**Product**
A remote-control toy humanoid robot that rolls on wheels in its feet and fires darts from a five-tube launcher.

**Who it is for**
- Children from five years, playing indoors on smooth floors.
- Parents who want one boxed toy for about 50 euros. Works cost, with handset and darts: 15 euros at most.

**What it must do**
- Roll at 0.15 m/s or faster and turn on the spot.
- Look as if it walks: legs swing at least 15° each way, body upright.
- Arms, hands and head stay where a child puts them.
- Fire five darts one by one, at least 2.5 m, and aim upward by 25° or more.
- React to a hand or an obstacle in front; speak; light its eyes.
- Play for 20 minutes on a charge.

**Limits**
- Height up to 360 mm with arms down, for the shelf.
- Mass up to 850 g. Children will lift it by the head, a hand or anything that sticks out.

**Must work with**
- Our 2.4 GHz handset.
- The 3.7 V lithium cells that we already buy.
- A micro-B USB lead, 5 V: plug 6.9 x 1.8 mm, opening 8.4 x 3.2 mm.

**Safety**
- EN 71-1. Darts at least 57 mm long, with a soft tip and less than 0.08 J.
- The launcher must not shoot a nail or a stick.

**Volume and making**
- 100,000 a year.
- We mould, paint and assemble in-house, with a toolroom and a small machine shop. Regular suppliers cover castings, stampings, turned and headed parts, springs, rubber, textiles, electronics and packaging.

# The design

**What the brief loads**

At the 850 g limit the robot weighs 8.3 N. I take three cases: all of it on one foot, all of it on the toe or heel wheels, and all of it hanging from a hand or the head.

**A walk made of rolling**

A true walker must carry its weight over one foot. With feet 40 mm from the middle that takes 8.3 N x 40 mm = 0.33 N m of sideways torque, besides a drive at every hip and knee. Such servos don't fit a works cost of 15 euros. So the feet roll, the legs are passive, and the stride comes from driving the feet in turn.

Each foot has one 130-size brushed motor, 8,000 rpm at 3.7 V. Lying across the foot, it needs 25 mm of body and 9.5 mm of shaft, but there are only 27.6 mm between the wheels. It therefore stands up in the ankle and drives a crown gear: 9 to 36 teeth, then twice 10 to 34, 46:1 in all. With 24 mm wheels that gives 173 rpm and 0.22 m/s.

Driving the heel axle alone would be cheaper, but a foot whose weight has moved to its toe would then push with nothing. An idler and a transfer gear take the drive on to the toe axle, 60.5 mm ahead.

At 0.87 a mesh, the motor's 1 mN m becomes 0.030 N m at the heel axle, or 2.5 N a foot. Two more meshes cost the toe axle a quarter of that. The current limit of 0.83 A allows 0.074 N m, or 6.2 N. Turning on the spot scrubs the tyres, which stand 35 mm from each foot's middle: 0.8 x 8.3 N x 35 mm = 0.23 N m. The motors could give 2 x 6.2 N x 40 mm = 0.50 N m, or 0.38 N m if all of it went by the toe axles.

Two idle rollers behind each heel axle hang 0.5 mm clear. When the robot rocks back by 2° they move its rear support from 29.5 to 43.5 mm.

A lock of a child's hair wound on a wheel's 5.6 mm spigot would be pulled with 0.074 N m / 2.8 mm = 26 N. So a felt ring, cemented round the gear case's collar behind each wheel, shuts the 0.35 mm gap there. It is 2 mm thick, in a space of 1.9 mm on the case's deep half. On the shallow half nothing stands behind the ring, so there a gauge sets it 0.45 mm proud of the collar's end, and the cement hardens before the wheel goes on. If the wheel presses it with 0.5 N, at a coefficient of 0.25, the four rings of a foot take 4 x 0.25 x 0.5 N x 5.2 mm = 2.6 mN m. That is 0.2 N of the foot's push, which turning on the spot can spare.

**Keeping the body up**

With two free hips the torso would simply fall forward. A third leg motor would cure that and cost money. Instead, each hip carries a crank with a ball, and both balls sit in one rocker in the pelvis, so one leg goes back as the other goes forward. Lobes on the cranks meet a stop at ±20°.

A leg bar inside each thigh makes a parallelogram that keeps the boot upright. With all the weight on the toe wheels, it carries 8.3 N x 31 mm / 13.1 mm = 20 N at the end of the stride. Its 3 x 5.6 mm web bows 5 mm off the line of its pins. That is 100 N mm on 15.7 mm³, with 1 MPa of pull about 8 MPa, easy for acetal, which yields near 60 MPa. Acetal also runs dry on the ABS pins.

**Arms that a child will pull**

A rod from each hip crank swings the arm against the leg. If the arm were fixed to it, lifting the robot by an outstretched hand would put 8.3 N x 130 mm / 11.5 mm = 94 N into that rod. So the shoulder axle slips in its crank. A spring pressed by 3.5 mm at 11.4 N/mm gives 40 N. On two friction faces with mean radii of 5.9 and 4.9 mm, at a coefficient of 0.2, that makes 0.09 N m. An arm of about 67 g needs some 0.05 N m to stay level. Shoulder lift and elbow rely on O-rings of 1.5 mm cord in gaps of 1.25 mm, and the wrist on one more. To hold a level arm at a coefficient of 0.3, each of the lift's two must be pressed with 0.05 N m / (2 x 0.3 x 4.75 mm) = 18 N, which is to be measured.

Its weight alone would not hold the head of a robot laid on its side. The head's 36 g, at most 10 mm off the neck's axis, make 0.36 N x 10 mm = 0.0036 N m. An O-ring on the neck's flange, 9.75 mm from the axis, holds that with 1.2 N at a coefficient of 0.3. A shelf in the back of the head squeezes 8 mm of its length by about 0.2 mm, which I estimate at 3 N.

**Five shots from one motor**

A solenoid for each tube means five coils and five drivers. One motor and one cam that trips five latches in turn is cheaper. A dart pushes back its own sprung plunger, and the latch drops into the dart's neck. Nothing latches the plunger itself, so a nail cannot cock a tube. The spring, 0.53 N/mm pressed from 1.2 to 11.5 mm, stores 35 mJ.

The cam must stop in a window from 8° to 38° after each shot. The switch brakes the motor at 13°, and I estimate 10° of run-on. With the feet's 46:1 that would be 34°, past the window, so the launcher gets a third spur stage, 157:1. If the cam jams, the last pinion passes 0.124 N m / 8.5 mm = 14.6 N, about 40 MPa at the root of a 0.5-module tooth. That is too much for acetal in long use, so this one step gear is die-cast zinc. The gear that it drives takes the same force, so in the launcher it must be zinc too; the model still has acetal there. The other gears are shared with the feet.

Above the head, at 311 mm, the 42 mm drum would reach 353 mm level and pass 360 mm when tilted up. It goes above and behind the right shoulder, on a pack that tilts by 31°. O-rings hold the pack between its stops.

**Shells, trim and gears**

At 100,000 a year every shell is injection moulded. ABS takes cement and paint, which polypropylene does not, so coloured panels go on with cemented pegs and hide the thigh screws. Walls are mostly 1.8 mm. Limbs, torso and head part into half shells, with 1° of draft on the bodies. Window edges lean 3° so that core and cavity shut on each other; slides remain for the visor, the knee guards, the ear holes, the hips' cross screws and the pack's hinge.

Gear cases are nylon, because greased ABS can crack under load. Visor, face window and knee guards are polycarbonate. Wheel axles are cold-headed steel, as their collars would waste bar in turning. Motors, switches, speaker, pins, O-rings, felt rings and screws are bought.

**Power and leads**

The cell is 600 mAh. Two foot motors at 0.4 A and up to 0.5 A for sound, lamps and logic make 1.3 A, so it lasts about 28 minutes. The worst sum is 2 x 0.83 + 0.51 + 0.5 = 2.7 A, under the 3 A fuse. A warm resettable fuse holds less, but the controller stops a stalled motor after a second. The motor leads pass through hollow hip journals, whose 5.6 mm bore takes the 4.25 x 3.2 mm plug. The launcher's lead plugs in at the back, under the pack's bracket. On the chest, a black hood keeps the light of the two infrared emitters off the receiver.

**Assembly and service**

Gearboxes are closed first, then each leg is built round its own. The two sides meet at the rocker, and the pelvis is screwed together. The torso's front lies face down, takes buttons, boards, legs and shoulder spindles, and the back closes it. Arms, head and pack follow. To reach the cell, take off the pack's bracket, the back of the head, the back of the torso and the cell's cover: eleven screws.

**Check against the brief**

- Speed: met, 0.22 m/s at the motor's rated speed and about 0.18 m/s at 3.2 V, against 0.15 m/s.
- Turning on the spot: torque suffices; grip to be tested on real floors.
- Leg swing: met, 20° each way between the stops, against 15°. The stride itself, and how upright the body stays, to be tested.
- Poses held: missed for a level arm. The shoulder doesn't slip, by the sum above, but its crank is steadied only through the free legs. Once the robot is picked up its legs hang free, so a level arm sinks. Before release each arm crank needs a brake that holds 0.05 N m against the torso, which takes about 1 N of the 2.3 N that the felt leaves each foot. At 0.1 N m it would take 2 N, and hardly anything would be left to walk with. The grip of an O-ring can't be worked out that closely, so the ring and its seat have to be found by trial; the model doesn't have them yet. The head is held by its O-ring, by the sum above. All joints are to be tested.
- Dart range: about 3 m estimated, to be tested. Aim: met, 31° against 25°.
- Gestures, obstacles, speech, eyes and handset: provided for, to be tested.
- Play time: 28 minutes worked out, to be tested.
- Height: met, 334 mm of 360 mm, with the darts loaded and the launcher tilted up.
- Mass: about 700 g estimated, to be weighed.
- Lifting: rod and slipping shoulder worked out; neck, wrist, visor and launcher hinge still to be worked out for a jerk, and the whole robot to be tested.
- USB opening: met, 8.4 x 3.2 mm. Cell: drawn as a 603040, 43 x 30.5 x 6.2 mm; whether it is among those already bought has to be asked.
- Darts: met, 63 mm long against 57 mm, with a soft cup, 0.035 J against 0.08 J. Foreign objects: missed. Nothing cocks without the dart's neck, but a nail or stick pressed in by hand and let go is thrown out by the spring, with up to 0.04 J. The plunger needs a lock that only a dart's tail opens, which isn't in the model yet; this and the rest of EN 71-1 are to be tested.
- Cost: not costed; this must be done against the 15 euros before tooling. Passive legs, brushed motors, shared gears and one launcher motor serve it.

Some weak spots remain. The gear cases clear the floor by only 1.1 mm, so rugs are out. The felt rings behind the wheels are their only seal against hair, and before release a trial with hair must prove them. The axles' end play of 0.1 mm each way can take up the felt's whole squeeze on one side; if hair gets in there, the felt must be thicker, at the price of more drag. There are no encoders, so moves are timed and will drift. The hips have neither centring spring nor overload clutch, and their ABS journals run in ABS. The load of a forced leg on the cranks' lobes must still be worked out, and the journals need acetal bushes if they wear in a life trial. The right arm passes the launcher only when lifted sideways. The power button is the only stop on the robot.

design.py (build123d, millimetres) builds the pieces and their assembly, and ends with product, the parts list, where each made piece names the folder of its shop programs. Its other words: bodies: what moves as one, the first standing still; joins: how the copies of a body hold; joints: a tree, each at 0 in the pose drawn; stops: copies that meet at the end of a range; loops: pins that close a linkage; couples: gears, screws, belts and cables; followers: pushed along until they touch; rolls: how it runs on the floor; springs: their two ends; cables: drawn only; order: each copy with the way it comes from, and how far; show: about six seconds of the product at work; along: threaded on before the wire is fixed; beside: lies by the product; yearly: how many are made in a year; spec: the ratings, loads, sizes and flows of such a product; drives: what moves each axis; tools: tool points with their payload. Part 1 of 5:

FILE: design.py
"""Remote-control toy humanoid with wheels in its feet and a five-tube dart launcher.

Moulded pieces lie as in their moulds: u (X) across, v (Y) along or up, w (Z) the pull, with the seam at w = 0.
"""

import math
from bisect import bisect
from functools import cache
from itertools import accumulate, pairwise

from build123d import *
from build123d.topology import SkipClean


SkipClean.clean = False
OUTER, INNER = FRONT, REAR = LEFT, RIGHT = 1, -1

# ---------------------------------------------------------------- sizes common to all mouldings
WALL = 1.8
RIB = 1.3
DRAFT, LEAST_DRAFT = 1.0, 0.6
SHUT_OFF = 3.0  # lean of a window's edges, along which core and cavity shut on each other
LAND = 0.5  # the least width of a rim
GATE_WELL, GATE_FLAT = 0.6, 0.4  # a gate lies this far behind a face that slides, and behind a rim that fits a bore
PLAY = 0.3  # on the diameter of a running fit
GRIP = 0.06  # on the diameter of a press fit
GAP = 0.1  # under a trim panel
PEG_D, PEG_SEAT = 3.0, 3.1  # a trim's peg and the hole that it is cemented into
SCREW_D, SHORT_LENGTH, SCREW_LENGTH, LONG_LENGTH, WASHER_LENGTH = 2.3, 7, 8, 12, 6  # tapping screws for plastics
PILOT_D, CLEAR_D, WELL_D = 1.8, 2.6, 5.0
BOSS_D, WELL_BOSS_D = 4.6, 7.4
SPIGOT, SEAT = 1.0, 2.6  # a boss enters its mate by SPIGOT; the screw's head lies SEAT from the seam
PIVOT_D = 8.0  # knee, shoulder lift and elbow
PIVOT_SEAT_D, PIVOT_ENTERS, PIVOT_FLOOR = 11, 0.8, 1.8  # the tube that a pivot's end enters and an O-ring lies on, and the floor under the screw's head
RING_CORD, RING_GAP = 1.5, 1.25  # friction O-rings and the gap that squeezes them

# ---------------------------------------------------------------- skeleton
KNEE_Z, HIP_Z, SHOULDER_Z, EAR_Z = 105, 158, 241, 284
BOOT_X, THIGH_X, SHOULDER_X = 38, 34, 57
EAR_Y = -4
SHOULDER_TILT = 5
UPPER_ARM = 45
BAR_OFFSET = (15, 3)  # from hip and knee to the pins of the leg bar
PACK_HINGE_Y, PACK_HINGE_Z, PACK_SEAM_Y = 41, 226, 32
HIP_SWING = 20

# ---------------------------------------------------------------- pose
STRIDE = 8.5
PITCH = {LEFT: 16, RIGHT: -9}
LIFT = {LEFT: 27, RIGHT: 14}
BEND = {LEFT: 25, RIGHT: 17}
TWIST = {LEFT: 0, RIGHT: 0}
PACK_TILT = 31


# ================================================================ solids that the pieces are built from
def tan(degrees):
    return math.tan(math.radians(degrees))


def polar(radius, degrees, centre=(0, 0)):
    return centre[0] + radius * math.cos(math.radians(degrees)), centre[1] + radius * math.sin(math.radians(degrees))


def bearing(a, b):
    """The direction from a to b, in degrees."""
    return math.degrees(math.atan2(b[1] - a[1], b[0] - a[0]))


def shifted(point, by):
    return tuple(a + b for a, b in zip(point, by))


def flipped(points):
    return [(-u, v) for u, v in points]


def symmetric(points):
    """A whole outline from its half at u >= 0."""
    return [*points, *flipped(points)[::-1]]


def symmetric_across(points):
    """A whole outline from its half at v >= 0."""
    return [*points, *((u, -v) for u, v in points[::-1])]


def pairs(*points):
    return [*points, *flipped(points)]


def rectangle(u0, v0, u1, v1):
    return [(u0, v0), (u1, v0), (u1, v1), (u0, v1)]


def inset(points, by):
    """The outline with every side moved inward."""
    turn = math.copysign(1, sum(a[0] * b[1] - a[1] * b[0] for a, b in pairwise([*points, points[0]])))
    ways = [(Vector(*b) - Vector(*a)).normalized() for a, b in pairwise([points[-1], *points, points[0]])]
    moves = [(a + b) * (turn * by / (1 + a.dot(b))) for a, b in pairwise(ways)]
    return [(u - move.Y, v + move.X) for (u, v), move in zip(points, moves)]


def flat(points):
    return Face(Wire.make_polygon(points))


def stack(points, *levels):
    """An outline carried along the pull through levels (w, inset)."""
    rings = [[(u, v, w) for u, v in inset(points, by)] for w, by in levels]
    sides = [flat([a[k - 1], a[k], b[k], b[k - 1]]) for a, b in pairwise(rings) for k in range(len(points))]
    solid = Solid(Shell([flat(rings[0]), *sides, flat(rings[-1])]))
    return solid.fix()


def block(points, w0, w1, draft=0.0):
    """An outline at w0, drawn out to w1 and widening on the way by its draft."""
    return stack(points, (w0, 0), (w1, -abs(w1 - w0) * tan(draft)))


def post(at, d, w0, w1, draft=LEAST_DRAFT):
    """A round post, d across at w0 and widening toward w1 by its draft."""
    length, base = abs(w1 - w0), Plane((*at, w0), (1, 0, 0), (0, 0, w1 - w0))
    return Solid.make_cone(d / 2, d / 2 + length * tan(draft), length, base) if draft else Solid.make_cylinder(d / 2, length, base)


def rod(start, end, d):
    way = Vector(end) - Vector(start)
    return Solid.make_cylinder(d / 2, way.length, Plane(start, z_dir=way))


def ball(centre, d):
    return Solid.make_sphere(d / 2, Plane(centre, (0.6, 0.8, 0), (0, 0, 1)))


def slot(a, b, d, w0, w1):
    """A round-ended bar from a to b."""
    way = bearing(a, b)
    ends = [[(*polar(d / 2, way + turn + k, centre), w0) for k in (-90, 0, 90)] for centre, turn in ((b, 0), (a, 180))]
    edges = [Edge.make_three_point_arc(*ends[0]), Edge.make_line(ends[0][2], ends[1][0]), Edge.make_three_point_arc(*ends[1]), Edge.make_line(ends[1][2], ends[0][0])]
    return Solid.extrude(Face(Wire(edges)), (0, 0, w1 - w0))


def oval(a, ra, b, rb, w0, w1, draft=DRAFT):
    """Two circles and the tangents between them at w0, narrowing toward w1 by the draft."""
    way, half = bearing(a, b), math.degrees(math.acos((ra - rb) / math.dist(a, b)))

    def outline(w, sink):
        near = [(*polar(ra - sink, way + turn, a), w) for turn in (half, 180, -half)]
        far = [(*polar(rb - sink, way + turn, b), w) for turn in (-half, 0, half)]
        return Wire([Edge.make_three_point_arc(*near), Edge.make_line(near[2], far[0]), Edge.make_three_point_arc(*far), Edge.make_line(far[2], near[0])])

    return Solid.make_loft([outline(w0, 0), outline(w1, abs(w1 - w0) * tan(draft))], ruled=True)


def sector(at, r0, r1, a0, a1, w0, w1):
    """A piece of a ring, for stops."""
    (ux, uy), (vx, vy) = polar(r0, a0, at), polar(r1, a0, at)
    return Solid.revolve(flat([(ux, uy, w0), (vx, vy, w0), (vx, vy, w1), (ux, uy, w1)]), a1 - a0, Axis((*at, 0), (0, 0, 1)))


def turned(profile, at=(0, 0), side=1):
    """A profile of (radius, w) turned about the pull."""
    return Solid.revolve(flat([(at[0] + r, at[1], side * w) for r, w in profile]), 360, Axis((*at, 0), (0, 0, 1)))


def across_u(points, u0, u1):
    """An outline of (w, v), drawn out across the pull."""
    return Solid.extrude(flat([(u0, v, w) for w, v in points]), (u1 - u0, 0, 0))


def across_v(points, v0, v1):
    """An outline of (u, w), drawn out across the pull."""
    return Solid.extrude(flat([(u, v0, w) for u, w in points]), (0, v1 - v0, 0))


def eased(rows, count):
    """Rows at even steps, on curves that pass through the given ones and never overshoot them."""
    steps = [math.hypot(b[0] - a[0], max(abs(q - p) for p, q in zip(a[1:], b[1:]))) for a, b in pairwise(rows)]
    rates = [[(q - p) / step for p, q in zip(a, b)] for (a, b), step in zip(pairwise(rows), steps)]
    slopes = [rates[0], *([2 * p * q / (p + q) if p * q > 0 else 0 for p, q in zip(a, b)] for a, b in pairwise(rates)), rates[-1]]
    run, out = [0, *accumulate(steps)], []
    for i in range(count):
        s = run[-1] * i / (count - 1)
        k = min(bisect(run, s), len(steps)) - 1
        t, h = (s - run[k]) / steps[k], steps[k]
        out.append([(1 + 2 * t) * (1 - t) ** 2 * a + t * (1 - t) ** 2 * h * p + t * t * (3 - 2 * t) * b + t * t * (t - 1) * h * q
                    for a, b, p, q in zip(rows[k], rows[k + 1], slopes[k], slopes[k + 1])])
    return out


def grown(rows, grow, count):
    """Even rows (v, u0, u1, height, fullness) of the surface that lies grow outside the given one."""
    fine = eased(rows, 300)
    along, low, high = [r[0] for r in fine], rows[0][0], rows[-1][0]

    def row_at(v):
        k = min(max(bisect(along, v), 1), len(fine) - 1)
        t = (v - along[k - 1]) / (along[k] - along[k - 1])
        return [a + t * (b - a) for a, b in zip(fine[k - 1], fine[k])]

    out, pick = [], max if grow > 0 else min
    for v, *_, full in eased(rows, count):
        v += grow * (2 * (v - low) / (high - low) - 1)
        near = [(row_at(v + grow * s), grow * c) for c, s in (polar(1, a) for a in range(-90, 91, 3)) if low - 1e-6 <= v + grow * s <= high + 1e-6]
        out.append((v, -pick(by - r[1] for r, by in near), pick(r[2] + by for r, by in near), pick(r[3] + by for r, by in near), full))
    return out


def section(row, look, side, past, tilt):
    """Half the outline at one row, from seam to seam; it leans in for draft and starts a little past the seam."""
    v, u0, u1, high, full = row
    crown = u0 + (u1 - u0) * look[2]

    def point(end, s, t):
        w = t * (high + past) - past
        return Vector(crown + (end - crown) * s - math.copysign(w * tan(DRAFT) * s, end - crown), v + w * tilt, side * w)

    if isinstance(look[0], tuple):
        quarters = [[point(end, s, t) for s, t in ((1, 0), (0.995, p / 2), (0.95, p), (0.5 + q / 2, 0.5 + p / 2), (q, 0.93))] for end, (p, q) in zip((u0, u1), look)]
        spots = [*quarters[0], point(u0, 0, 1.07), *quarters[1][::-1]]
        edges = [Edge.make_bezier(*spots[k:k + 3]) for k in range(0, 10, 2)]
    else:
        quarters = [[point(end, s, t) for s, t in ((1, 0), (1, k + full), (k + full, 1))] for end, k in zip((u0, u1), look)]
        spots = [*quarters[0], *quarters[1][::-1]]
        edges = [Edge.make_bspline(spots, [0] * 4 + [0.5] * 2 + [1] * 4, 3)]
    return Wire([*edges, Edge.make_line(spots[-1], spots[0])])


@cache
def form(shape, side, grow=0.0):
    """One half of a sculpted body, grown or shrunk all round.

    shape: (look, rows). A row is (v, u0, u1, height at +w, height at -w) and may end in extra fullness.
    A look is (quarter at u0, quarter at u1, place of the crown); a quarter is its fullness (0.55 is elliptic) or the two corners of a facet.
    """
    look, rows = shape
    rows = [(*r[:3], r[3 if side > 0 else 4], r[5] if len(r) > 5 and side > 0 else 0) for r in rows]
    rows = grown(rows, grow, 4 * len(rows) + 4)
    low, high = rows[0][0], rows[-1][0]
    return Solid.make_loft([section(r, look, side, 1 - grow / 4, tan(DRAFT) * (low + high - 2 * r[0]) / (high - low)) for r in rows])


def centred(quarter, *rows):
    """A shape that is the same to both sides, from rows (v, half width, height at +w, height at -w)."""
    return (quarter, quarter, 0.5), tuple((v, -half, half, *rest) for v, half, *rest in rows)


def through(outlines, side):
    return [block(points, -4 * side, 70 * side) for points in outlines]


def tapered(outlines, side):
    """Regions for raised panels, with draft on their edges."""
    return [block(inset(points, -0.25), -4 * side, 42 * side, -LEAST_DRAFT * 1.2) for points in outlines]


def relief(shape, side, height, regions):
    """The body, raised by height inside the regions."""
    return [solid for region in regions for solid in (form(shape, side, height) & region).solids()]


def recess(shape, side, depth, regions):
    """What a recess of that depth takes from the body inside the regions."""
    return [solid for region in regions for solid in region.cut(form(shape, side, -depth)).solids()]


def height(solid, at, side):
    """How far the solid reaches from the seam at a place."""
    return max(side * hit.Z for hit, _ in solid.find_intersection_points(Axis((*at, -5 * side), (0, 0, side))))


def beyond_seam(side):
    return block(rectangle(-150, -150, 150, 400), 0, -30 * side)


def less(solid, cutters):
    return solid.cut(*cutters).solids()


def kink(solid, edge):
    """The angle by which the solid's surface turns at an edge."""
    normals = [face.normal_at(edge @ 0.5) for face in solid.faces() if any(edge.is_same(other) for other in face.edges())]
    return normals[0].get_angle(normals[-1])


def rounded(room, side, wall=WALL, where=lambda middle: True):
    """A room whose corners beyond the seam are rounded with half the wall, so that its walls meet without a notch"""
    return room.fillet(wall / 2, [edge for edge in room.edges() if side * edge.center().Z > 0 and where(edge.center()) and kink(room, edge) > 20])


def screw_bosses(places, side, head_side):
    return [post(at, WELL_BOSS_D if side == head_side else BOSS_D, -3 * side, 45 * side) for at in places]


def spigots(places, side):
    return [post(at, BOSS_D - 0.2, -SPIGOT * side, 0.5 * side, 0) for at in places]


def wells(places, side, floor=SEAT):
    return [post(at, WELL_D, floor * side, 50 * side) for at in places]


def screw_seats(places, side):
    """Well, clearance hole and the socket for the other half's spigot."""
    profile = [(0, -1), (BOSS_D / 2, -1), (BOSS_D / 2, SPIGOT), (CLEAR_D / 2, SPIGOT), (CLEAR_D / 2, SEAT), (WELL_D / 2, SEAT), (WELL_D / 2 + 47 * tan(LEAST_DRAFT), SEAT + 47), (0, SEAT + 47)]
    return [turned(profile, at, side) for at in places]


def pilot(at, w0, w1):
    """A cored hole for a tapping screw, with a lead-in at w0."""
    way = math.copysign(1, w1 - w0)
    return turned([(0, w0 - way), (PILOT_D / 2 + 0.3, w0 - way), (PILOT_D / 2 + 0.3, w0), (PILOT_D / 2, w0 + 0.4 * way), (PILOT_D / 2 - abs(w1 - w0) * tan(LEAST_DRAFT), w1), (0, w1)], at)


def pilots(places, side, room):
    return [pilot(at, -SPIGOT * side, side * min(height(room, at, side) - 0.3, 9.5)) for at in places]


def socket(at, d, w0, w1):
    """A straight hole for a press fit, with a lead-in at w0."""
    way = math.copysign(1, w1 - w0)
    return turned([(0, w0 - way), (d / 2 + 0.3, w0 - way), (d / 2 + 0.3, w0), (d / 2, w0 + 0.5 * way), (d / 2, w1), (0, w1)], at)


def peg(at, root, tip, d=PEG_D, draft=0.0):
    """A peg with a lead-in at its tip."""
    way, end = math.copysign(0.4, tip - root), d / 2 - abs(tip - root) * tan(draft)
    return turned([(0, root), (d / 2, root), (end, tip - way), (end - 0.4, tip), (0, tip)], at)


def pivot_tube(cheek):
    """A hollow pivot, from the cheek of the half at -w to its seat in the other half."""
    return peg((0, 0), -cheek - 0.5, cheek + PIVOT_ENTERS, PIVOT_D + 0.1, LEAST_DRAFT)


def pivot_well(cheek):
    floor = cheek + PIVOT_ENTERS - PIVOT_FLOOR
    return turned([(0, cheek + 2), (CLEAR_D / 2, cheek + 2), (CLEAR_D / 2, floor), (WELL_D / 2 - 0.15, floor), (WELL_D / 2 - 0.15 + 60 * tan(LEAST_DRAFT), floor - 60), (0, floor - 60)])


def pivot_seat(cheek):
    """A thin tube round a screw boss, in the half at +w."""
    bore = PIVOT_D + 0.2 - 2 * cheek * tan(LEAST_DRAFT)
    return [post((0, 0), PIVOT_SEAT_D, cheek, 25).cut(post((0, 0), bore, cheek - 1, 26, -LEAST_DRAFT)), post((0, 0), BOSS_D - 0.4, cheek + PIVOT_ENTERS, 25)]


def rib(u0, v0, u1, v1, w0, w1):
    return block(rectangle(u0, v0, u1, v1), w0, w1, LEAST_DRAFT)


def flanks(u0, u1, w0, w1):
    """All that lies between two flanks of a shut-off, which start at w0 and open toward w1."""
    lean = abs(w1 - w0) * tan(SHUT_OFF)
    return across_v([(u0, w0), (u1, w0), (u1 + lean, w1), (u0 - lean, w1)], -100, 300)


def notch(u0, v0, u1, v1, w0, w1):
    """A way through a wall that runs along the pull."""
    return (rib(u0 - 3, v0, u1 + 3, v1, w0, w1) & flanks(u0, u1, w0 + math.copysign(0.1, w0 - w1), w1 + math.copysign(0.1, w1 - w0))).solid()


def lathe(profile, axis, side=1):
    """A profile of (radius, place along the axis) turned about an axis that lies in the seam."""
    return Solid.revolve(flat([axis.position + axis.direction * along - Vector(0, 0, side * r) for r, along in profile]), 360, axis)


# ================================================================ legs: u points back, v is the height, w points outward
FOOT = ((0.66, 0.86, 0.42), (
    (1.8, -55, 49.5, 31, 25), (4, -58, 51.8, 33, 27), (9, -60.3, 53, 34.3, 28.2), (15, -61, 52.5, 34, 28), (22, -59.5, 50, 32, 26.5),
    (29, -55, 46.5, 28.5, 23.5), (35, -48, 42, 23, 19), (39, -39, 35, 16, 13), (41, -28, 25, 9, 7)))
SHIN = (((0.45, 0.5), (0.66, 0.42), 0.55), (
    (24, -14, 45, 25, 21), (33, -21, 45, 26.5, 23.5), (41, -18, 43.5, 26, 23), (49, -11, 42, 23.5, 21.5), (57, -8, 42.5, 23.5, 22),
    (69, -10, 42.5, 26.5, 26), (80, -14, 39.5, 27, 27.5), (91, -17, 33, 23.5, 24), (100, -15, 26, 18.5, 19), (105, -11, 22, 16, 16)))
TONGUE = ((0.85, 0.6, 0.5), ((36, -27, -6, 10, 8), (44, -25.5, -4, 10, 8), (50, -20, -2, 9, 7), (54, -11, 0, 8, 6)))
FOOT_BAND = [(-47, 48), (-44, 28), (-36, 22), (-23, 18), (-13, 9.5), (34, 9), (38, 12), (60, 13), (60, 48)]
FOOT_RIDGES = [[(-42, 31.5), (-35, 27.5), (-24, 26.5), (-12, 24), (-1, 27), (-13, 30), (-24, 33), (-34, 34.5)], [(21, 25), (30, 11), (33, 12.5), (25, 27)]]
SHIN_DIMPLES = [((6, 74), (9, 70)), ((8, 66), (10.5, 63)), ((10, 59), (11.5, 57))]
FOOT_STEP, SOLE_WALL = 1.0, 0.55  # depth of the band; what the foot's wall has more than the others
ANKLE, ANKLE_TOP = (15, 33), {OUTER: 29.5, INNER: 26.5}
KNEE, KNEE_R = (0, KNEE_Z), 11
FORK, LUG = 15.4, 17.3  # inner and outer face of the boot's knee lugs
HIP = (0, HIP_Z)
BAR_LOW, BAR_TOP = shifted(KNEE, BAR_OFFSET), shifted(HIP, BAR_OFFSET)
BAR_PIN_D, BAR_EYE_D, HIP_PIN_D, HIP_EYE_D = 4.0, 8.0, 5.5, 9.0  # at the knee and at the hip
BAR_WEB, BAR_TOP_X, BAR_LOW_X = (32.5, 35.5), 27, 41  # faces of the leg bar, from the robot's middle
BAR_FLANGE = 1.6  # along both edges of its web
BOOT_SCREWS = [(-48.5, 18), (46, 13.5)]
WHEEL_D, TOE_Y, HEEL_Y = 24, -31, 29.5  # both axles are driven, so that a foot keeps its grip whichever end its weight shifts to
ROLLER_D, ROLLER_Y, ROLLER_WIDTH, ROLLER_LIFT = 8, 43.5, 6, 0.5  # the rollers meet the floor only when the robot rocks back
FOOT_MIDDLE, GEARBOX_TILT = 2, 165  # the gearbox stands outboard of the seam and rises from the heel axle toward the toe
AXLE, TOE_AXLE, ROLLER = (HEEL_Y, WHEEL_D / 2), (TOE_Y, WHEEL_D / 2), (ROLLER_Y, ROLLER_D / 2 + ROLLER_LIFT)
FOOT_MOUNTS = [(-29.5, 29.5), (26, 35)]  # where the boot's pegs enter the gear case
ROLLER_SPAN, ROLLER_PIN = 9.5, 28
PIN_D = 2.0  # steel pins

THIGH = (((0.42, 0.52), (0.6, 0.5), 0.52), (
    (103, -19, 4, 13, 7), (107, -25, 6, 16, 9.5), (114, -29.5, 8, 17.5, 12.3), (122, -31.5, 15, 18, 17), (131, -32.5, 17, 18.5, 22), (141, -32, 18, 18, 24.5),
    (151, -29.5, 18, 15.5, 22), (161, -23, 17, 12, 18.5), (167.5, -14, 13, 9, 15.5), (171.5, -4, 5, 6, 12)))
THIGH_PANEL = [(-36, 148), (-17, 149.5), (-13, 158), (-8, 163), (-2, 164.5), (4, 162), (7.5, 155), (6.5, 143), (1, 131), (3, 122), (-5, 120), (-14, 125.3), (-36, 125)]
THIGH_PANEL_T, THIGH_DIMPLE = 1.7, (-15, 139)
THIGH_SCREWS, THIGH_PEGS = [(-19, 131), (-3, 146)], [(-21, 142), (-4, 129), HIP]
THIGH_KNEE = {OUTER: BOOT_X - THIGH_X + FORK - PLAY, INNER: THIGH_X - BOOT_X + FORK - PLAY}
PELVIS_X, HIP_BEARING_X, HIP_END_X = 14, 7.3, 1.5  # flank of the pelvis, inner end of its bearing, end of the journal
HIP_D, HIP_KEY_D, HIP_KEY_FLATS, HIP_BORE = 12, 10, 8.2, 5.6  # the bore passes the motor lead's plug, 4.25 x 3.2
HIP_BOSS_D, HIP_SPIGOT_D, HIP_SPIGOT, HIP_NOTCH = 11, 8.5, 2.5, 220  # the journal runs on through the thigh; direction of the lead's notch
HIP_SCREW_X, HIP_SCREW_SEAT = 4.3, 9.9  # the cross screw through crank and journal

GUARD = centred((0.76, 0.55), (-16, 10, 30, 0), (-13, 16.5, 36, 0), (-9, 19.6, 39.5, 0), (0, 19.9, 41.5, 0), (8, 19.8, 41, 0), (14, 18.2, 40, 0), (19.5, 12, 39.2, 0))
GUARD_DROOP, GUARD_RING, KNEE_HEAD_D = 15, 21.5, 11
GUARD_DIMPLE = [(9.5, -11.5), (13.5, -6.5)]
GUARD_KEY = (6.5, 10, 1.2, 1.6)  # radii, half width and height of the keys that keep the guard from turning


def in_foot_case(point):
    """A place in the boot, as the gear case has it."""
    return polar(math.dist(AXLE, point), bearing(AXLE, point) - GEARBOX_TILT)


def knee_scallops(side, sink=0.0):
    """Room for the knee guard's ring and arm."""
    return [post(at, d + 1.4 * sink, side * (LUG - sink), side * 31, 35) for at, d in (((0, KNEE_Z), 24), ((-13.5, KNEE_Z - 5.8), 25.5))]


def guard_key(side):
    r0, r1, half, high = GUARD_KEY
    return Location((*KNEE, 0), (0, 0, GUARD_DROOP)) * rib(r0, -half, r1, half, side * (LUG + high), side * (LUG - 0.5))


def ankle_boss(side, sink=0.0):
    top = ANKLE_TOP[side] - sink
    return turned([(0, 12), (15.5 - sink, 12), (15 - sink, top - 7), (12.5 - sink / 2, top - 1.5), (8, top - 1.2), (7, top - 0.4), (4, top + 0.4), (0, top + 0.6)], ANKLE, side)


def knee_block(side, sink=0.0, draft=DRAFT):
    return block(rectangle(8 - sink, 97 - sink, 23.3 - sink, 112.5 + sink), -side * (1.2 + sink), side * (11 - sink), -draft)


def boot_rooms(side, wall, draft=DRAFT):
    """Foot, shin, tongue, ankle and knee block, which is open at the top."""
    shin = form(SHIN, side, -wall).cut(*knee_scallops(side, wall * (LUG - FORK) / WALL))
    return [form(FOOT, side, -wall - SOLE_WALL), shin, form(TONGUE, side, -wall), ankle_boss(side, wall), knee_block(side, wall, draft)]


def boot_openings(side):
    """At the knee, and in the sole for wheels, gear case and rollers."""
    wheels, rollers = WHEEL_SPAN + WHEEL_WIDTH + 0.6, ROLLER_SPAN + 0.2
    return [block([(-30, 90), (-9, 90), (7, 92), (12.6, 99), (12.6, 125), (-30, 125)], side * FORK, -2 * side, SHUT_OFF),
            *(block(rectangle(y - 9.8, 0, y + 9.8, 4.9), FOOT_MIDDLE + side * wheels, -2 * side, SHUT_OFF) for y in (TOE_Y, HEEL_Y)),
            *(block(rectangle(y0, 0, y1, 5.2), FOOT_MIDDLE + side * (MOTOR_BOX + 3.3), -2.2 * side, SHUT_OFF) for y0, y1 in ((TOE_Y, TOE_Y + 18), (HEEL_Y - 18, HEEL_Y))),
            block(rectangle(ROLLER_Y - ROLLER_D / 2 - 2, 0, ROLLER_Y + ROLLER_D / 2 + 0.5, 6), FOOT_MIDDLE + side * rollers, -2.4 * side, SHUT_OFF)]


def boot_half(side):
    """Shin and foot in one; the inner half takes the screws."""
    foot, shin = form(FOOT, side), form(SHIN, side)
    case, roller = FOOT_MIDDLE + side * MOTOR_BOX, FOOT_MIDDLE + side * (ROLLER_SPAN + 0.3)
    bar = (BAR_LOW_X - BOOT_X + PLAY / 2) if side == OUTER else (BAR_WEB[0] - BOOT_X - PLAY / 2)
    bosses = [*screw_bosses(BOOT_SCREWS, side, INNER), *(post(at, 5, case, 40 * side) for at in FOOT_MOUNTS),
              post(ROLLER, 5, roller, 40 * side), post(BAR_LOW, 7, bar, 14 * side)]
    if side == INNER:  # a web ties the heel's screw well to the wall
        bosses.append(post(shifted(BOOT_SCREWS[1], (1.8, 0)), WELL_BOSS_D, 3, -45))
    with BuildPart() as boot:
        add(foot)
        instep = block(rectangle(-43, 25, -20, 50), 5.5 * side, -5 * side, DRAFT)
        add(recess(FOOT, side, FOOT_STEP, less(through([FOOT_BAND], side)[0], [instep, *through(FOOT_RIDGES, side)])), mode=Mode.SUBTRACT)
        add(relief(FOOT, side, 0.7, [block(inset(FOOT_RIDGES[0], 1.1), 40 * side, 10 * side, DRAFT)]))
        add(relief(FOOT, side, 1.3, [across_u([(-3 * side, 3.5), (11.5 * side, 3.5), (10.5 * side, 15), (6 * side, 22), (-3 * side, 22.3)], -70, -45),
                                     across_u([(-3 * side, 14), (20 * side, 14.5), (17 * side, 22), (11 * side, 27), (-3 * side, 27.4)], 40, 60)]))
        add(shin.cut(*knee_scallops(side), *recess(SHIN, side, 0.7, [slot(a, b, 3, 10 * side, 40 * side) for a, b in SHIN_DIMPLES])))
        add([form(TONGUE, side), ankle_boss(side), knee_block(side), post(KNEE, 2 * KNEE_R, side * (LUG + 0.02), 13 * side), guard_key(side)])
        sole, calf, tongue, ankle, knee = boot_rooms(side, WALL)
        for room in (rounded(sole, side, where=lambda middle: middle.Y < WHEEL_D / 2), calf, tongue, rounded(ankle, side), rounded(knee, side)):
            add(less(room, bosses), mode=Mode.SUBTRACT)
        add([beyond_seam(side), *boot_openings(side), post(KNEE, PIVOT_D + 0.1, 10 * side, 25 * side, 0)], mode=Mode.SUBTRACT)
        add([peg(at, case + side, case - 3 * side, PEG_D - 0.2) for at in FOOT_MOUNTS])
        roller_seat = post(ROLLER, PIN_D + 0.15, roller - side, FOOT_MIDDLE + side * (ROLLER_PIN / 2 + 0.3), -LEAST_DRAFT)
        if side == OUTER:
            add(spigots(BOOT_SCREWS, side))
            add([*pilots(BOOT_SCREWS, side, form(FOOT, side, -WALL - SOLE_WALL)), roller_seat, post(BAR_LOW, BAR_PIN_D + 0.2, bar - 1, bar + 5, 0)], mode=Mode.SUBTRACT)
        else:
            add(peg(BAR_LOW, bar - 1, BAR_LOW_X - BOOT_X + 3, BAR_PIN_D + 0.1, LEAST_DRAFT))
            add([*screw_seats(BOOT_SCREWS, side), roller_seat], mode=Mode.SUBTRACT)
    return boot.part


@cache
def make_left_boot_outer():
    return boot_half(OUTER)


@cache
def make_left_boot_inner():
    return boot_half(INNER)


def make_right_boot_outer():
    return mirror(make_left_boot_outer(), Plane.XY)


def make_right_boot_inner():
    return mirror(make_left_boot_inner(), Plane.XY)


def thigh_flats(side, sink=0.0):
    """The inner half is flattened beside the pelvis and beside the boot's lug."""
    knee = post(KNEE, 2 * KNEE_R + 4 + 1.6 * sink, side * (THIGH_KNEE[side] - sink - 0.02), side * 32, 12)
    return [knee] if side == OUTER else [knee, post((-2, HIP_Z + 2), 45 + 1.6 * sink, PELVIS_X + PLAY - THIGH_X + sink, -32, 12)]


def thigh_rooms(side, wall):
    return [form(THIGH, side, -wall).cut(*thigh_flats(side, wall)), post(KNEE, 2 * (KNEE_R - wall) - 0.6, side * (THIGH_KNEE[side] - wall), -2 * side, DRAFT)]


def thigh_openings(side):
    """Ways for the leg bar at hip and knee, and for the leads under the knee pin."""
    hip = block([(7.9, 180), (7.9, 153.5), (12.5, 150.2), (30, 149.5), (30, 180)], *((BAR_WEB[1] - THIGH_X + PLAY, -2) if side == OUTER else (-21, 2)), SHUT_OFF)
    knee = block([(-5, 90), (20, 90), (20, 124.6), (4, 124.6), (4, 101), (-5, 100)], (BAR_LOW_X + 0.6 if side == OUTER else BAR_WEB[0] - 0.6) - THIGH_X, -2 * side, SHUT_OFF)
    return [hip, knee]


def hip_key(grow, w0, w1):
    """The journal's end, with two flats."""
    flats = (HIP_KEY_FLATS + grow) / 2
    return post(HIP, HIP_KEY_D + grow, w0, w1, -LEAST_DRAFT) & block(rectangle(-flats, HIP_Z - 8, flats, HIP_Z + 8), w0, w1, -LEAST_DRAFT)


def hip_screw_hole(w, d):
    """The cross screw threads into the crank, and its end stands in the journal's wall as a pin."""
    return rod((0, HIP_Z + 1, w), (0, HIP_Z + 60, w), d)


def hip_boss(side):
    """The journal's root: a ribbed tube from the inner wall to the seam, and its socket on the outer wall."""
    ribs = [rib(-30, HIP_Z - RIB / 2, 0, HIP_Z + RIB / 2, 1.5 * side, 30 * side), rib(-2.2 - RIB / 2, THIGH_SCREWS[1][1], -2.2 + RIB / 2, 175, 1.5 * side, 30 * side)]
    return [post(HIP, HIP_BOSS_D, -3 * side, 30 * side, DRAFT), *ribs]


def thigh_half(side):
    """The cemented panel hides the screws; the inner half carries the hollow hip journal, whose root is seated in the outer half."""
    bosses = [*screw_bosses(THIGH_SCREWS, side, OUTER), *hip_boss(side)]
    with BuildPart() as thigh:
        add(less(form(THIGH, side), thigh_flats(side)))
        add(post(KNEE, 2 * KNEE_R - 0.6, side * THIGH_KNEE[side], -1.2 * side, DRAFT))
        if side == INNER:
            step = HIP_BEARING_X - PLAY - THIGH_X
            add([post(HIP, HIP_D, step, -12), hip_key(0, step + 1, HIP_END_X - THIGH_X)])
        hollow, knee = thigh_rooms(side, WALL)
        hollow = hollow.cut(*bosses).solid()
        if side == INNER:  # rounded at the foot of the step beside the pelvis, and along the root of the hip's long rib
            hollow = rounded(hollow, side, where=lambda middle: middle.Z < -21 and middle.Y > THIGH_SCREWS[0][1] + BOSS_D / 2 and middle.X > -12)
            hollow = rounded(hollow, side, where=lambda middle: abs(middle.Y - HIP_Z) < RIB and middle.Z < -2 and (middle.X < -HIP_D / 2 or middle.Z < -17))
        add([hollow, rounded(knee, side)], mode=Mode.SUBTRACT)
        add([beyond_seam(side), *thigh_openings(side), post(KNEE, PIVOT_D + PLAY, 5 * side, 25 * side, 0)], mode=Mode.SUBTRACT)
        if side == OUTER:
            seat = post(HIP, HIP_SPIGOT_D, height(form(THIGH, side, -WALL), shifted(HIP, (0, 4)), side) - 0.5, -1)
            add([*screw_seats(THIGH_SCREWS, side), seat, *(post(at, PEG_SEAT, 5, 25, 0) for at in THIGH_PEGS)], mode=Mode.SUBTRACT)
        else:
            add([*spigots(THIGH_SCREWS, side), peg(HIP, -0.5, HIP_SPIGOT, HIP_SPIGOT_D + 0.1, DRAFT)])
            lead_way = Location((*HIP, 0), (0, 0, HIP_NOTCH)) * rib(0, -1.3, 6.2, 1.3, -7, HIP_SPIGOT + 1)
            add([*pilots(THIGH_SCREWS, side, thigh_rooms(side, WALL)[0]), post(HIP, HIP_BORE, -34, HIP_SPIGOT + 1), lead_way, hip_screw_hole(HIP_SCREW_X - THIGH_X, SCREW_D + 0.1)], mode=Mode.SUBTRACT)
    return thigh.part


@cache
def make_left_thigh_outer():
    return thigh_half(OUTER)


@cache
def make_left_thigh_inner():
    return thigh_half(INNER)


def make_right_thigh_outer():
    return mirror(make_left_thigh_outer(), Plane.XY)


def make_right_thigh_inner():
    return mirror(make_left_thigh_inner(), Plane.XY)


def panel_pegs(shape, side, places, lift=0.0):
    """Pegs under a trim panel, which reach through the shell's wall."""
    tops = [height(form(shape, side), at, side) + lift for at in places]
    return [peg(at, side * (top + 0.9), side * (top - 4), draft=LEAST_DRAFT) for at, top in zip(places, tops)]


@cache
def make_left_thigh_panel():
    top = height(form(THIGH, OUTER, THIGH_PANEL_T), THIGH_DIMPLE, OUTER)
    with BuildPart() as panel:
        add(relief(THIGH, OUTER, THIGH_PANEL_T, [block(THIGH_PANEL, 30, 2.5, DRAFT)]))
        add(relief(THIGH, OUTER, THIGH_PANEL_T + 1.1, [block([(-24, 145), (-14, 146.5), (-9, 156), (-2, 160), (3, 153), (2, 143), (-4, 130), (-13, 129), (-24, 128)], 30, 5, DRAFT)]))
        add(ball((*THIGH_DIMPLE, top + 7.6), 16), mode=Mode.SUBTRACT)
        add(form(THIGH, OUTER, GAP), mode=Mode.SUBTRACT)
        add(panel_pegs(THIGH, OUTER, THIGH_PEGS))
    return panel.part


def make_right_thigh_panel():
    return mirror(make_left_thigh_panel(), Plane.XY)


def bar_outline():
    (u, low), top = BAR_LOW, BAR_TOP[1]
    return [(u + 2.5, low), (u - 2.2, low + 16), (u - 2.2, top - 12), (u + 2.5, top), (u - 3, top), (u - 7.8, top - 11), (u - 7.8, low + 15), (u - 3, low)]


@cache
def make_left_leg_bar():
    """With the thigh, it makes the parallelogram that keeps the boot upright; its bow lies inside the thigh, and is flanged as wide as its eyes."""
    low, top, middle = BAR_LOW[1], BAR_TOP[1], sum(BAR_WEB) / 2
    near, far = BAR_TOP_X + 0.3, BAR_LOW_X - 0.3
    flanges = {OUTER: [(middle, low - 5), (far, low - 5), (far, low + 30), (BAR_WEB[1], low + 40), (middle, low + 40)],
               INNER: [(middle, top + 5), (near, top + 5), (near, top - 24), (BAR_WEB[0], top - 33), (middle, top - 33)]}
    with BuildPart() as bar:
        with BuildSketch(Plane.XY.offset(BAR_WEB[0])):
            Polygon(*bar_outline(), align=None)
        extrude(amount=BAR_WEB[1] - BAR_WEB[0])
        for side, face in ((OUTER, BAR_WEB[1]), (INNER, BAR_WEB[0])):
            rim = block(bar_outline(), face, face + 8 * side, -DRAFT).cut(block(inset(bar_outline(), BAR_FLANGE), face - side, face + 9 * side, DRAFT))
            add(rim & across_u(flanges[side], 0, 30))
        add([post(BAR_TOP, HIP_EYE_D, BAR_WEB[1], BAR_TOP_X, -DRAFT), post(BAR_LOW, BAR_EYE_D, BAR_WEB[0], BAR_LOW_X, -DRAFT)])
        add([post(BAR_LOW, BAR_PIN_D + 0.2, BAR_LOW_X + 0.5, BAR_WEB[0] - 1), post(BAR_TOP, HIP_PIN_D + 0.2, BAR_WEB[1] + 0.5, BAR_TOP_X - 1)], mode=Mode.SUBTRACT)
    return bar.part.clean()


def make_right_leg_bar():
    return mirror(make_left_leg_bar(), Plane.XY)


def guard_cuts():
    """What is open above, below and behind the knee guard's arms; its w points forward."""
    return [across_u([(-5, 30), (-5, -25), (23, -25), (21, -11.3), (7, -10.2), (7, 5.9), (26, 6.4), (33.3, 13), (38.3, 21), (38.3, 30)], -30, 30)]


def guard_fork():
    """The room between the rings, which opens a little toward the back, and the grooves for the boot's keys."""
    r0, _, half, high = GUARD_KEY
    return across_v(symmetric([(LUG + 0.45, -14), (LUG + 0.15, 14)]), -13, 13) + rib(-LUG - high - 0.2, -half - 0.1, LUG + high + 0.2, half + 0.1, 0.3 - r0, -14)


def make_knee_guard():
    bore = (KNEE_HEAD_D + 0.2) / 2
    ring = [(bore, LUG), (KNEE_R + 0.4, LUG), (KNEE_R + 0.3, GUARD_RING - 1.2), (KNEE_R - 1, GUARD_RING), (bore + 0.7, GUARD_RING), (bore, GUARD_RING - 0.8)]
    with BuildPart() as guard:
        add(form(GUARD, 1))
        add(relief(GUARD, 1, 0.7, through([symmetric([(3.5, -14.5), (9, -4), (10, 10), (8.5, 17)])], 1)))
        add(recess(GUARD, 1, 0.8, [slot(*ends, 3.2, 20, 50) for ends in (GUARD_DIMPLE, flipped(GUARD_DIMPLE))]), mode=Mode.SUBTRACT)
        add([rod((s * 19.7, v, 6), (s * 18.2, v, 28), 2.6) for s in (1, -1) for v in (-6, -1.8, 2.4)])
        add([form(GUARD, 1, -2.3).cut(across_u(rectangle(-5, -20, 13, 20), -30, 30)), *guard_cuts()], mode=Mode.SUBTRACT)
        add([Rotation(0, 90 * s, 0) * turned(ring) for s in (1, -1)])
        add(guard_fork(), mode=Mode.SUBTRACT)
    return guard.part


def knee_axle_half(end):
    """A small flat on the rim of its head keeps the gate off the knee guard's bore"""
    head = KNEE_HEAD_D / 2
    half = turned([(0, end), (PIVOT_D / 2 - 0.6, end), (PIVOT_D / 2 - 0.18, end + 0.5), (PIVOT_D / 2, LUG + 0.02), (head, LUG + 0.02), (head, GUARD_RING - 1.2), (4, GUARD_RING - 0.3), (0, GUARD_RING + 0.2)])
    return half.cut(rib(-head, -head - 1, head, GATE_FLAT - head, LUG - 0.1, GUARD_RING))


def make_knee_pin():
    with BuildPart() as pin:
        add([knee_axle_half(0), *spigots([(0, 0)], 1)])
        add(pilot((0, 0), -SPIGOT, 18), mode=Mode.SUBTRACT)
    return pin.part


def make_knee_bush():
    with BuildPart() as bush:
        add(knee_axle_half(0))
        add(screw_seats([(0, 0)], 1), mode=Mode.SUBTRACT)
    return bush.part


# ================================================================ pelvis
PELVIS = (((0.74, 0.8), (0.74, 0.8), 0.5), (
    (140, -6, 6, 10.5, 10.5), (141.5, -11, 11, 12.5, 12.5), (146, -18, 16, 13.6, 13.6), (152, -22.5, 19, PELVIS_X, PELVIS_X),
    (162, -25, 20.5, PELVIS_X, PELVIS_X), (167.5, -26, 21, 15, 15), (172.9, -26.5, 21, 18, 18)))
BELT_Z, TORSO_WALL = 173, 2.0
PELVIS_NECK = (-20, 17, 14.5)  # front, rear and half width, where the belt's floor closes round it
PELVIS_LIP = (BELT_Z + TORSO_WALL + 0.6, BELT_Z + TORSO_WALL + 2.2)  # underside and top of the lip that lies on that floor
PELVIS_SCREWS, PELVIS_PEG = {RIGHT: [(16, 169.3)], LEFT: [(-20, 169)]}, (0, 144)  # a screw from each side, clear of thighs and arms
CRANK_T, CRANK_X = 2.5, HIP_BEARING_X - PLAY  # plate of the hip crank, and its outer face
BALL_D, BALL_NECK_D, BALL_ARM, ROD_ARM = 5.4, 4.3, 12, 12
BALL_X = CRANK_X - CRANK_T / 2
ROD_PIN_D, ROD_EYE_D, ROD_T, ROD_FLOAT = 3.6, 6.6, 2.6, 1.1
ROCKER_PIN_D, ROCKER_T, ROCKER_PRONG = 6.5, 4.2, 3.4
ROCKER_TAIL_D = 4.6  # it stands before the hubs of both cranks, which keep the rocker in its ribs
ROCKER_RIBS, ROCKER_END = ((-17, -14.4), (-21.1, -19.3)), -21.3  # faces of the two ribs that carry its pin, and the pin's end
HIP_STOP, HIP_STOP_R = 15, 11.5  # half angle of the stop under the crank, and reach of the crank's lobes


def pelvis_neck(side, sink=0.0):
    u0, u1, half = PELVIS_NECK
    return block(rectangle(u0 + sink, 166, u1 - sink, BELT_Z + TORSO_WALL + 1.3 + 2 * sink), side * (half - sink), -side * (1.2 + sink), DRAFT)


def pelvis_rooms(side, wall):
    return [form(PELVIS, side, -wall), pelvis_neck(side, wall)]


def over_pelvis(side):
    """What lies above the lip of the neck, whose top leans for the shut-off."""
    reach, top = PELVIS_NECK[2] + 2.5, PELVIS_LIP[1]
    return across_u([(side * reach, top), (0, top + reach * tan(SHUT_OFF)), (0, top + 5), (side * reach, top + 5)], -30, 30)


def rocker_seat():
    return rod((-BALL_ARM, HIP_Z, 0), (ROCKER_END - 0.4, HIP_Z, 0), ROCKER_PIN_D + PLAY)


def hip_bearing(side):
    return post(HIP, HIP_D + PLAY, side * (HIP_BEARING_X - 0.1), 20 * side)


def pelvis_half(side):
    """Bearing for the hip journal, pin for the leg bar, stop for the crank and seats for the rocker."""
    u0, u1, half = PELVIS_NECK
    lip, top = PELVIS_LIP
    stop = block([polar(r, 270 + way * HIP_STOP, HIP) for r, way in ((7.9, 1), (13.5, 1), (13.5, -1), (7.9, -1))], side * (CRANK_X - CRANK_T), side * 20, LEAST_DRAFT)
    beside_rod = Location((*HIP, 0), (0, 0, 18)) * block(rectangle(7.4, -9, 12, 9), side * 21, 0, LEAST_DRAFT)
    inside = [*screw_bosses(PELVIS_SCREWS[side], side, side), *screw_bosses(PELVIS_SCREWS[-side], side, -side), post(PELVIS_PEG, 5.6, -3 * side, 20 * side), post(HIP, HIP_D + 4.2, side * HIP_BEARING_X, side * 20).cut(beside_rod), stop,
              *(rib(u0, HIP_Z - 6.8, u1 - 0.1, HIP_Z + high, -3 * side, 20 * side) for (u0, u1), high in zip(ROCKER_RIBS, (6.8, 9.5)))]
    with BuildPart() as pelvis:
        add([form(PELVIS, side), pelvis_neck(side), block(rectangle(u0 - 1.4, lip, u1 + 1.2, top + 1), side * (half + 2), -1.1 * side, LEAST_DRAFT)])
        add([post(BAR_TOP, 7, side * (BAR_TOP_X - PLAY), side * 9, 4), peg(BAR_TOP, side * (BAR_TOP_X - 1), side * (BAR_WEB[1] - 0.2), HIP_PIN_D + 0.1, LEAST_DRAFT)])
        for room in pelvis_rooms(side, WALL):
            add(less(room, inside), mode=Mode.SUBTRACT)
        add([beyond_seam(side), over_pelvis(side), rocker_seat(), hip_bearing(side), post(BAR_TOP, 2.4, side * (BAR_TOP_X - 2), 5 * side, 2)], mode=Mode.SUBTRACT)
        add(spigots(PELVIS_SCREWS[-side], side))
        add([*pilots(PELVIS_SCREWS[-side], side, form(PELVIS, side, -WALL)), *screw_seats(PELVIS_SCREWS[side], side)], mode=Mode.SUBTRACT)
        if side == LEFT:
            add(peg(PELVIS_PEG, 0.5, -SPIGOT - 0.2))
        else:
            add(post(PELVIS_PEG, PEG_D + 0.2, 1, -9, -LEAST_DRAFT), mode=Mode.SUBTRACT)
    return pelvis.part


def make_left_pelvis():
    return pelvis_half(LEFT)


def make_right_pelvis():
    return pelvis_half(RIGHT)

@cache
def make_left_hip_crank():
    """Ball for the rocker in front, pin for the arm rod behind, two lobes for the stop below, and a boss for its cross screw on top."""
    inner, free = CRANK_X - CRANK_T, HIP_STOP + HIP_SWING
    beside_bearing = block(rectangle(-8.7, HIP_Z - 5, 0, HIP_Z + 5), CRANK_X, 12)
    neck = Solid.make_cone(3.2, BALL_NECK_D / 2, BALL_ARM - 8.2, Plane((-6.4, HIP_Z, BALL_X), z_dir=(-1, 0, 0))).cut(beside_bearing)
    with BuildPart() as crank:
        with BuildSketch(Plane.XY.offset(inner)):
            with Locations(HIP):
                Circle(7.4)
            with Locations((ROD_ARM / 2, HIP_Z)):
                SlotCenterToCenter(ROD_ARM, 6)
            for corners in (((6, 195), (HIP_STOP_R - 1.7, 255 - free), (HIP_STOP_R, 270 - free), (6, 270 - free)), ((6, 270 + free), (HIP_STOP_R, 270 + free), (HIP_STOP_R, 355), (6, 355))):
                Polygon(*(polar(r, angle, HIP) for r, angle in corners), align=None)
        extrude(amount=CRANK_T)
        add([post(HIP, 14, inner, HIP_END_X, -DRAFT), block(rectangle(-2.7, HIP_Z + 5, 2.7, HIP_Z + HIP_SCREW_SEAT), HIP_END_X, CRANK_X),
             neck, ball((-BALL_ARM, HIP_Z, BALL_X), BALL_D), peg((ROD_ARM, HIP_Z), inner + 1, CRANK_X + ROD_T + 0.9, ROD_PIN_D)])
        add([hip_key(-GRIP, CRANK_X + 1, 0), hip_screw_hole(HIP_SCREW_X, PILOT_D)], mode=Mode.SUBTRACT)
        split(bisect_by=Plane.YZ.offset(-BALL_ARM - ROCKER_T / 2), keep=Keep.TOP)  # the ball ends with the fork
    return crank.part.clean()


def make_right_hip_crank():
    return mirror(make_left_hip_crank(), Plane.XY)


def make_hip_rocker():
    """Its forks hold the balls of both cranks, so that the legs swing against each other; they run on as flutes along its pin, and w points forward."""
    fork, root = (BALL_D + PLAY) / 2, 2.9
    with BuildPart() as rocker:
        with BuildSketch(Plane.XY.offset(-ROCKER_T / 2)):
            RectangleRounded(2 * BALL_X + 5.2, 2 * fork + 2 * ROCKER_PRONG, 2.6)
        extrude(amount=ROCKER_T, taper=LEAST_DRAFT)
        add([peg((0, 0), ROCKER_T / 2, -ROCKER_END - BALL_ARM, ROCKER_PIN_D, LEAST_DRAFT), post((0, 0), ROCKER_TAIL_D, -BALL_ARM + 7.7, 0)])
        with BuildSketch(Plane.XY.offset(-ROCKER_T / 2)):
            with Locations(*pairs((root + 5, 0))):
                SlotOverall(10, 2 * fork)
        extrude(amount=-ROCKER_END, taper=-LEAST_DRAFT, mode=Mode.SUBTRACT)
        add(post((0, 0), 1.8, -BALL_ARM + 7, 6, -DRAFT), mode=Mode.SUBTRACT)
    return rocker.part


# ================================================================ gearboxes: u runs from the output to the motor, w along the pins
MODULE, PRESSURE_ANGLE, PROFILE_SHIFT, BACKLASH = 0.5, 20, 0.35, 0.08
MOTOR_TEETH, CROWN_TEETH, PINION_TEETH, WHEEL_TEETH, TRANSFER_TEETH = 9, 36, 10, 34, 48
CENTRES = MODULE * (PINION_TEETH + WHEEL_TEETH) / 2
TRANSFER_CENTRES = MODULE * (WHEEL_TEETH + TRANSFER_TEETH) / 2
CROWN_R = (8.6, 9.7)
FOOT_STAGES, LAUNCHER_STAGES = 2, 3  # spur stages after the crown gear
WHEEL_FACE, STEP = 2.4, 3.0  # each stage lies one step further from the motor's axis
CROWN_BACK = 4.3
MOTOR_WIDTH, MOTOR_FLATS, MOTOR_LENGTH, MOTOR_NOSE_D, MOTOR_TAIL_D = 20, 15, 25, 6, 10  # 130-size motor
MOTOR_SHAFT, MOTOR_TAGS, TAG_LENGTH = 9.5, pairs((6.5, -3.5)), 3.5  # its solder tags stand on the end bell, toward the deep half
PINION_SEAT = 4.6  # from the motor's face, with the shaft on the floor of the pinion's bore
MOTOR_SET_BACK = 16  # from the crown gear's pin to the motor's face
CASE_WALL = 1.4
AXLE_D, AXLE_END_D, COLLAR_D, COLLAR = 3.0, 2.5, 4.0, 3.2  # headed axles: the gear stops on the collar; seat and ends are knurled
HUB_D, HUB, GEAR_BORE, END_PLAY = 5.6, WHEEL_FACE + 0.5 + CASE_WALL, PIN_D + 0.1, 0.1
WHEEL_WIDTH, TYRE_T, WHEEL_SPAN = 7, 2, 13.8
HUB_BORE, WHEEL_SPIGOT, AXLE_SEAT = HUB_D + 0.2, 1.8, 4.7  # the wheels run in the case on spigots, and take the axle in blind holes
WHEEL_PLAY = 0.35  # between each wheel and its collar on the nylon case, which swells in damp air
FELT_BORE, FELT_D = HUB_D + 3.05, 12  # the felt rings round these collars, which keep hair off the spigots
CASE_FLOOR = 1.6  # inside of the shallow half, beside the gears
MOTOR_BOX = MOTOR_FLATS / 2 + 0.1 + CASE_WALL
MOTOR_BEND = {FOOT_STAGES: -85, LAUNCHER_STAGES: -30}  # about the crown gear's pin
PIN_LENGTH = {FOOT_STAGES: 14, LAUNCHER_STAGES: 16}
CASE_SCREWS = [(MOTOR_SET_BACK - 5.3, way * 9.2) for way in (1, -1)]  # from the crown gear's pin
CASE_R = {"output": 10.9, "crown": 12.2, "transfer": 14.7}  # round the gears
FOOT_CROWN, TOE_OUTPUT = (FOOT_STAGES * CENTRES, 0), in_foot_case(TOE_AXLE)
TRANSFER = polar(TRANSFER_CENTRES, bearing(FOOT_CROWN, TOE_OUTPUT) - math.degrees(math.acos(math.dist(FOOT_CROWN, TOE_OUTPUT) / 2 / TRANSFER_CENTRES)), FOOT_CROWN)
OUTPUTS = {FOOT_STAGES: [(0, 0), TOE_OUTPUT], LAUNCHER_STAGES: [(0, 0)]}
GEAR_PINS = {stages: [(CENTRES * k, 0) for k in range(1, stages + 1)] + [TRANSFER] * (stages == FOOT_STAGES) for stages in OUTPUTS}


def gear_ratio(stages):
    return CROWN_TEETH / MOTOR_TEETH * (WHEEL_TEETH / PINION_TEETH) ** stages


def half_tooth(teeth, shift, radius):
    """Half the angle of an involute tooth at a radius, in radians."""
    pressure = math.radians(PRESSURE_ANGLE)
    there = math.acos(min(MODULE * teeth / 2 * math.cos(pressure) / radius, 1))
    thick = MODULE * (math.pi / 2 + 2 * shift * math.tan(pressure)) - BACKLASH / 2
    return thick / (MODULE * teeth) + math.tan(pressure) - pressure - math.tan(there) + there


def spur(teeth, shift, w0, w1):
    """Involute teeth, the first on +u."""
    pitch = MODULE * teeth / 2
    root, tip = pitch + MODULE * (shift - 1.25), pitch + MODULE * (shift + 0.95)
    start = max(root, pitch * math.cos(math.radians(PRESSURE_ANGLE)))
    edges = []
    for k in range(teeth):
        def spot(radius, way, k=k):
            return *polar(radius, 360 * k / teeth + way * math.degrees(half_tooth(teeth, shift, radius))), w0
        for way in (-1, 1):
            edges.append(Edge.make_three_point_arc(*(spot(r, way) for r in (start, (start + tip) / 2, tip))))
            if start > root:
                edges.append(Edge.make_line(spot(root, way), spot(start, way)))
        edges += [Edge.make_line(spot(tip, -1), spot(tip, 1)), Edge.make_line(spot(root, 1), spot(root, -1, k + 1))]
    return Solid.extrude(Face(Wire(edges)), (0, 0, w1 - w0))


def crown_tooth():
    """At each radius it is the rack that the motor's pinion rolls on there."""
    pitch = MODULE * MOTOR_TEETH / 2
    tip, root, ends = pitch + MODULE * (PROFILE_SHIFT - 0.85), pitch + MODULE * (PROFILE_SHIFT + 1.25) + 0.05, []
    for radius in CROWN_R:
        rolling = radius * MOTOR_TEETH / CROWN_TEETH
        slope = math.tan(math.acos(pitch * math.cos(math.radians(PRESSURE_ANGLE)) / rolling))
        half = rolling * (math.pi / MOTOR_TEETH - half_tooth(MOTOR_TEETH, PROFILE_SHIFT, rolling)) - BACKLASH / 2
        ends.append(Wire.make_polygon([(radius, way * (half + (w - rolling) * slope), w) for way, w in ((-1, root), (-1, tip), (1, tip), (1, root))]))
    return Solid.make_loft(ends, ruled=True), root - 0.05


def make_motor_pinion():
    """It is pressed on until the shaft meets the floor of its bore."""
    depth = MOTOR_SHAFT - PINION_SEAT
    with BuildPart() as pinion:
        add(spur(MOTOR_TEETH, PROFILE_SHIFT, 0, depth + 0.8))
        add(socket((0, 0), PIN_D - GRIP, 0, depth), mode=Mode.SUBTRACT)
    return pinion.part


def make_crown_gear():
    tooth, face = crown_tooth()
    with BuildPart() as gear:
        add(turned([(0, 1), (2, 1), (2.05, face), (CROWN_R[1] + 0.15, face), (CROWN_R[1] + 0.15, CROWN_BACK), (0, CROWN_BACK)]))
        with PolarLocations(0, CROWN_TEETH):
            add(tooth)
        add(spur(PINION_TEETH, PROFILE_SHIFT, CROWN_BACK, CROWN_BACK + STEP))
        Cylinder(GEAR_BORE / 2, 30, mode=Mode.SUBTRACT)
    return gear.part


def make_step_gear():
    with BuildPart() as gear:
        add([spur(WHEEL_TEETH, -PROFILE_SHIFT, 0, WHEEL_FACE), spur(PINION_TEETH, PROFILE_SHIFT, WHEEL_FACE, WHEEL_FACE + STEP + 0.3)])
        Cylinder(GEAR_BORE / 2, 30, mode=Mode.SUBTRACT)
    return gear.part


def make_cam_step_gear():
    """The launcher's last pinion passes three times the force of a foot's, so this step gear is die-cast in zinc; a collar on its pinion takes the end play"""
    top = WHEEL_FACE + STEP
    with BuildPart() as gear:
        add([spur(WHEEL_TEETH, -PROFILE_SHIFT, 0, WHEEL_FACE), spur(PINION_TEETH, PROFILE_SHIFT, WHEEL_FACE, top), post((0, 0), 3.8, top, top + 0.3, -DRAFT)])
        Cylinder(GEAR_BORE / 2, 30, mode=Mode.SUBTRACT)
    return gear.part


def make_output_gear():
    with BuildPart() as gear:
        add([spur(WHEEL_TEETH, -PROFILE_SHIFT, 0, WHEEL_FACE), peg((0, 0), WHEEL_FACE, HUB, HUB_D), post((0, 0), 8, WHEEL_FACE, WHEEL_FACE + 0.5 - END_PLAY, 0)])
        add(socket((0, 0), AXLE_D - GRIP, 0, 10), mode=Mode.SUBTRACT)
    return gear.part


def make_idler_gear():
    """It runs loose on the crown gear's pin, and takes the drive from the step gear toward the toe."""
    with BuildPart() as gear:
        add([spur(WHEEL_TEETH, -PROFILE_SHIFT, 0, WHEEL_FACE), post((0, 0), 4, 0, END_PLAY + CROWN_BACK + STEP - level(FOOT_STAGES), 0)])
        Cylinder(GEAR_BORE / 2, 30, mode=Mode.SUBTRACT)
    return gear.part


def make_transfer_gear():
    """Between the idler and the toe axle, which so turns like the heel axle."""
    with BuildPart() as gear:
        add(spur(TRANSFER_TEETH, PROFILE_SHIFT, 0, WHEEL_FACE))
        Cylinder(GEAR_BORE / 2, 30, mode=Mode.SUBTRACT)
    return gear.part


def level(stage):
    """Underside of the wheel of a spur stage, counted from the crown gear."""
    return CROWN_BACK + 0.3 + STEP * (stage - 1)


def case_depth(stages, side):
    return CASE_WALL + (level(stages) + WHEEL_FACE + 0.5 if side > 0 else CASE_FLOOR)


def motor_frame(stages):
    """At the crown gear's pin, with u along the motor."""
    return Location((stages * CENTRES, 0, 0), (0, 0, MOTOR_BEND[stages]))


def case_screws(stages):
    return [tuple((motor_frame(stages) * Location(at)).position)[:2] for at in CASE_SCREWS]


def case_bodies(stages, side, sink=0.0):
    """The gears' parts of a case half and the motor's."""
    tail, top = MOTOR_SET_BACK + MOTOR_LENGTH + CASE_WALL + 0.4, side * (case_depth(stages, side) - sink)
    trains = [((0, 0), "output", (stages * CENTRES, 0), "crown"), *[(TOE_OUTPUT, "output", TRANSFER, "transfer")] * (stages == FOOT_STAGES)]
    motor = symmetric_across([*([(3, 13.1)] if stages == FOOT_STAGES else [(4, 9), (8.5, 13.1)]), (13.5, 13.1), (16.5, 11.8), (tail, 11.8)])
    return [*(oval(a, CASE_R[near] - sink, b, CASE_R[far] - sink, -side * sink, top) for a, near, b, far in trains),
            motor_frame(stages) * block(inset(motor, sink), -side * sink, side * (MOTOR_BOX - sink), -DRAFT)]
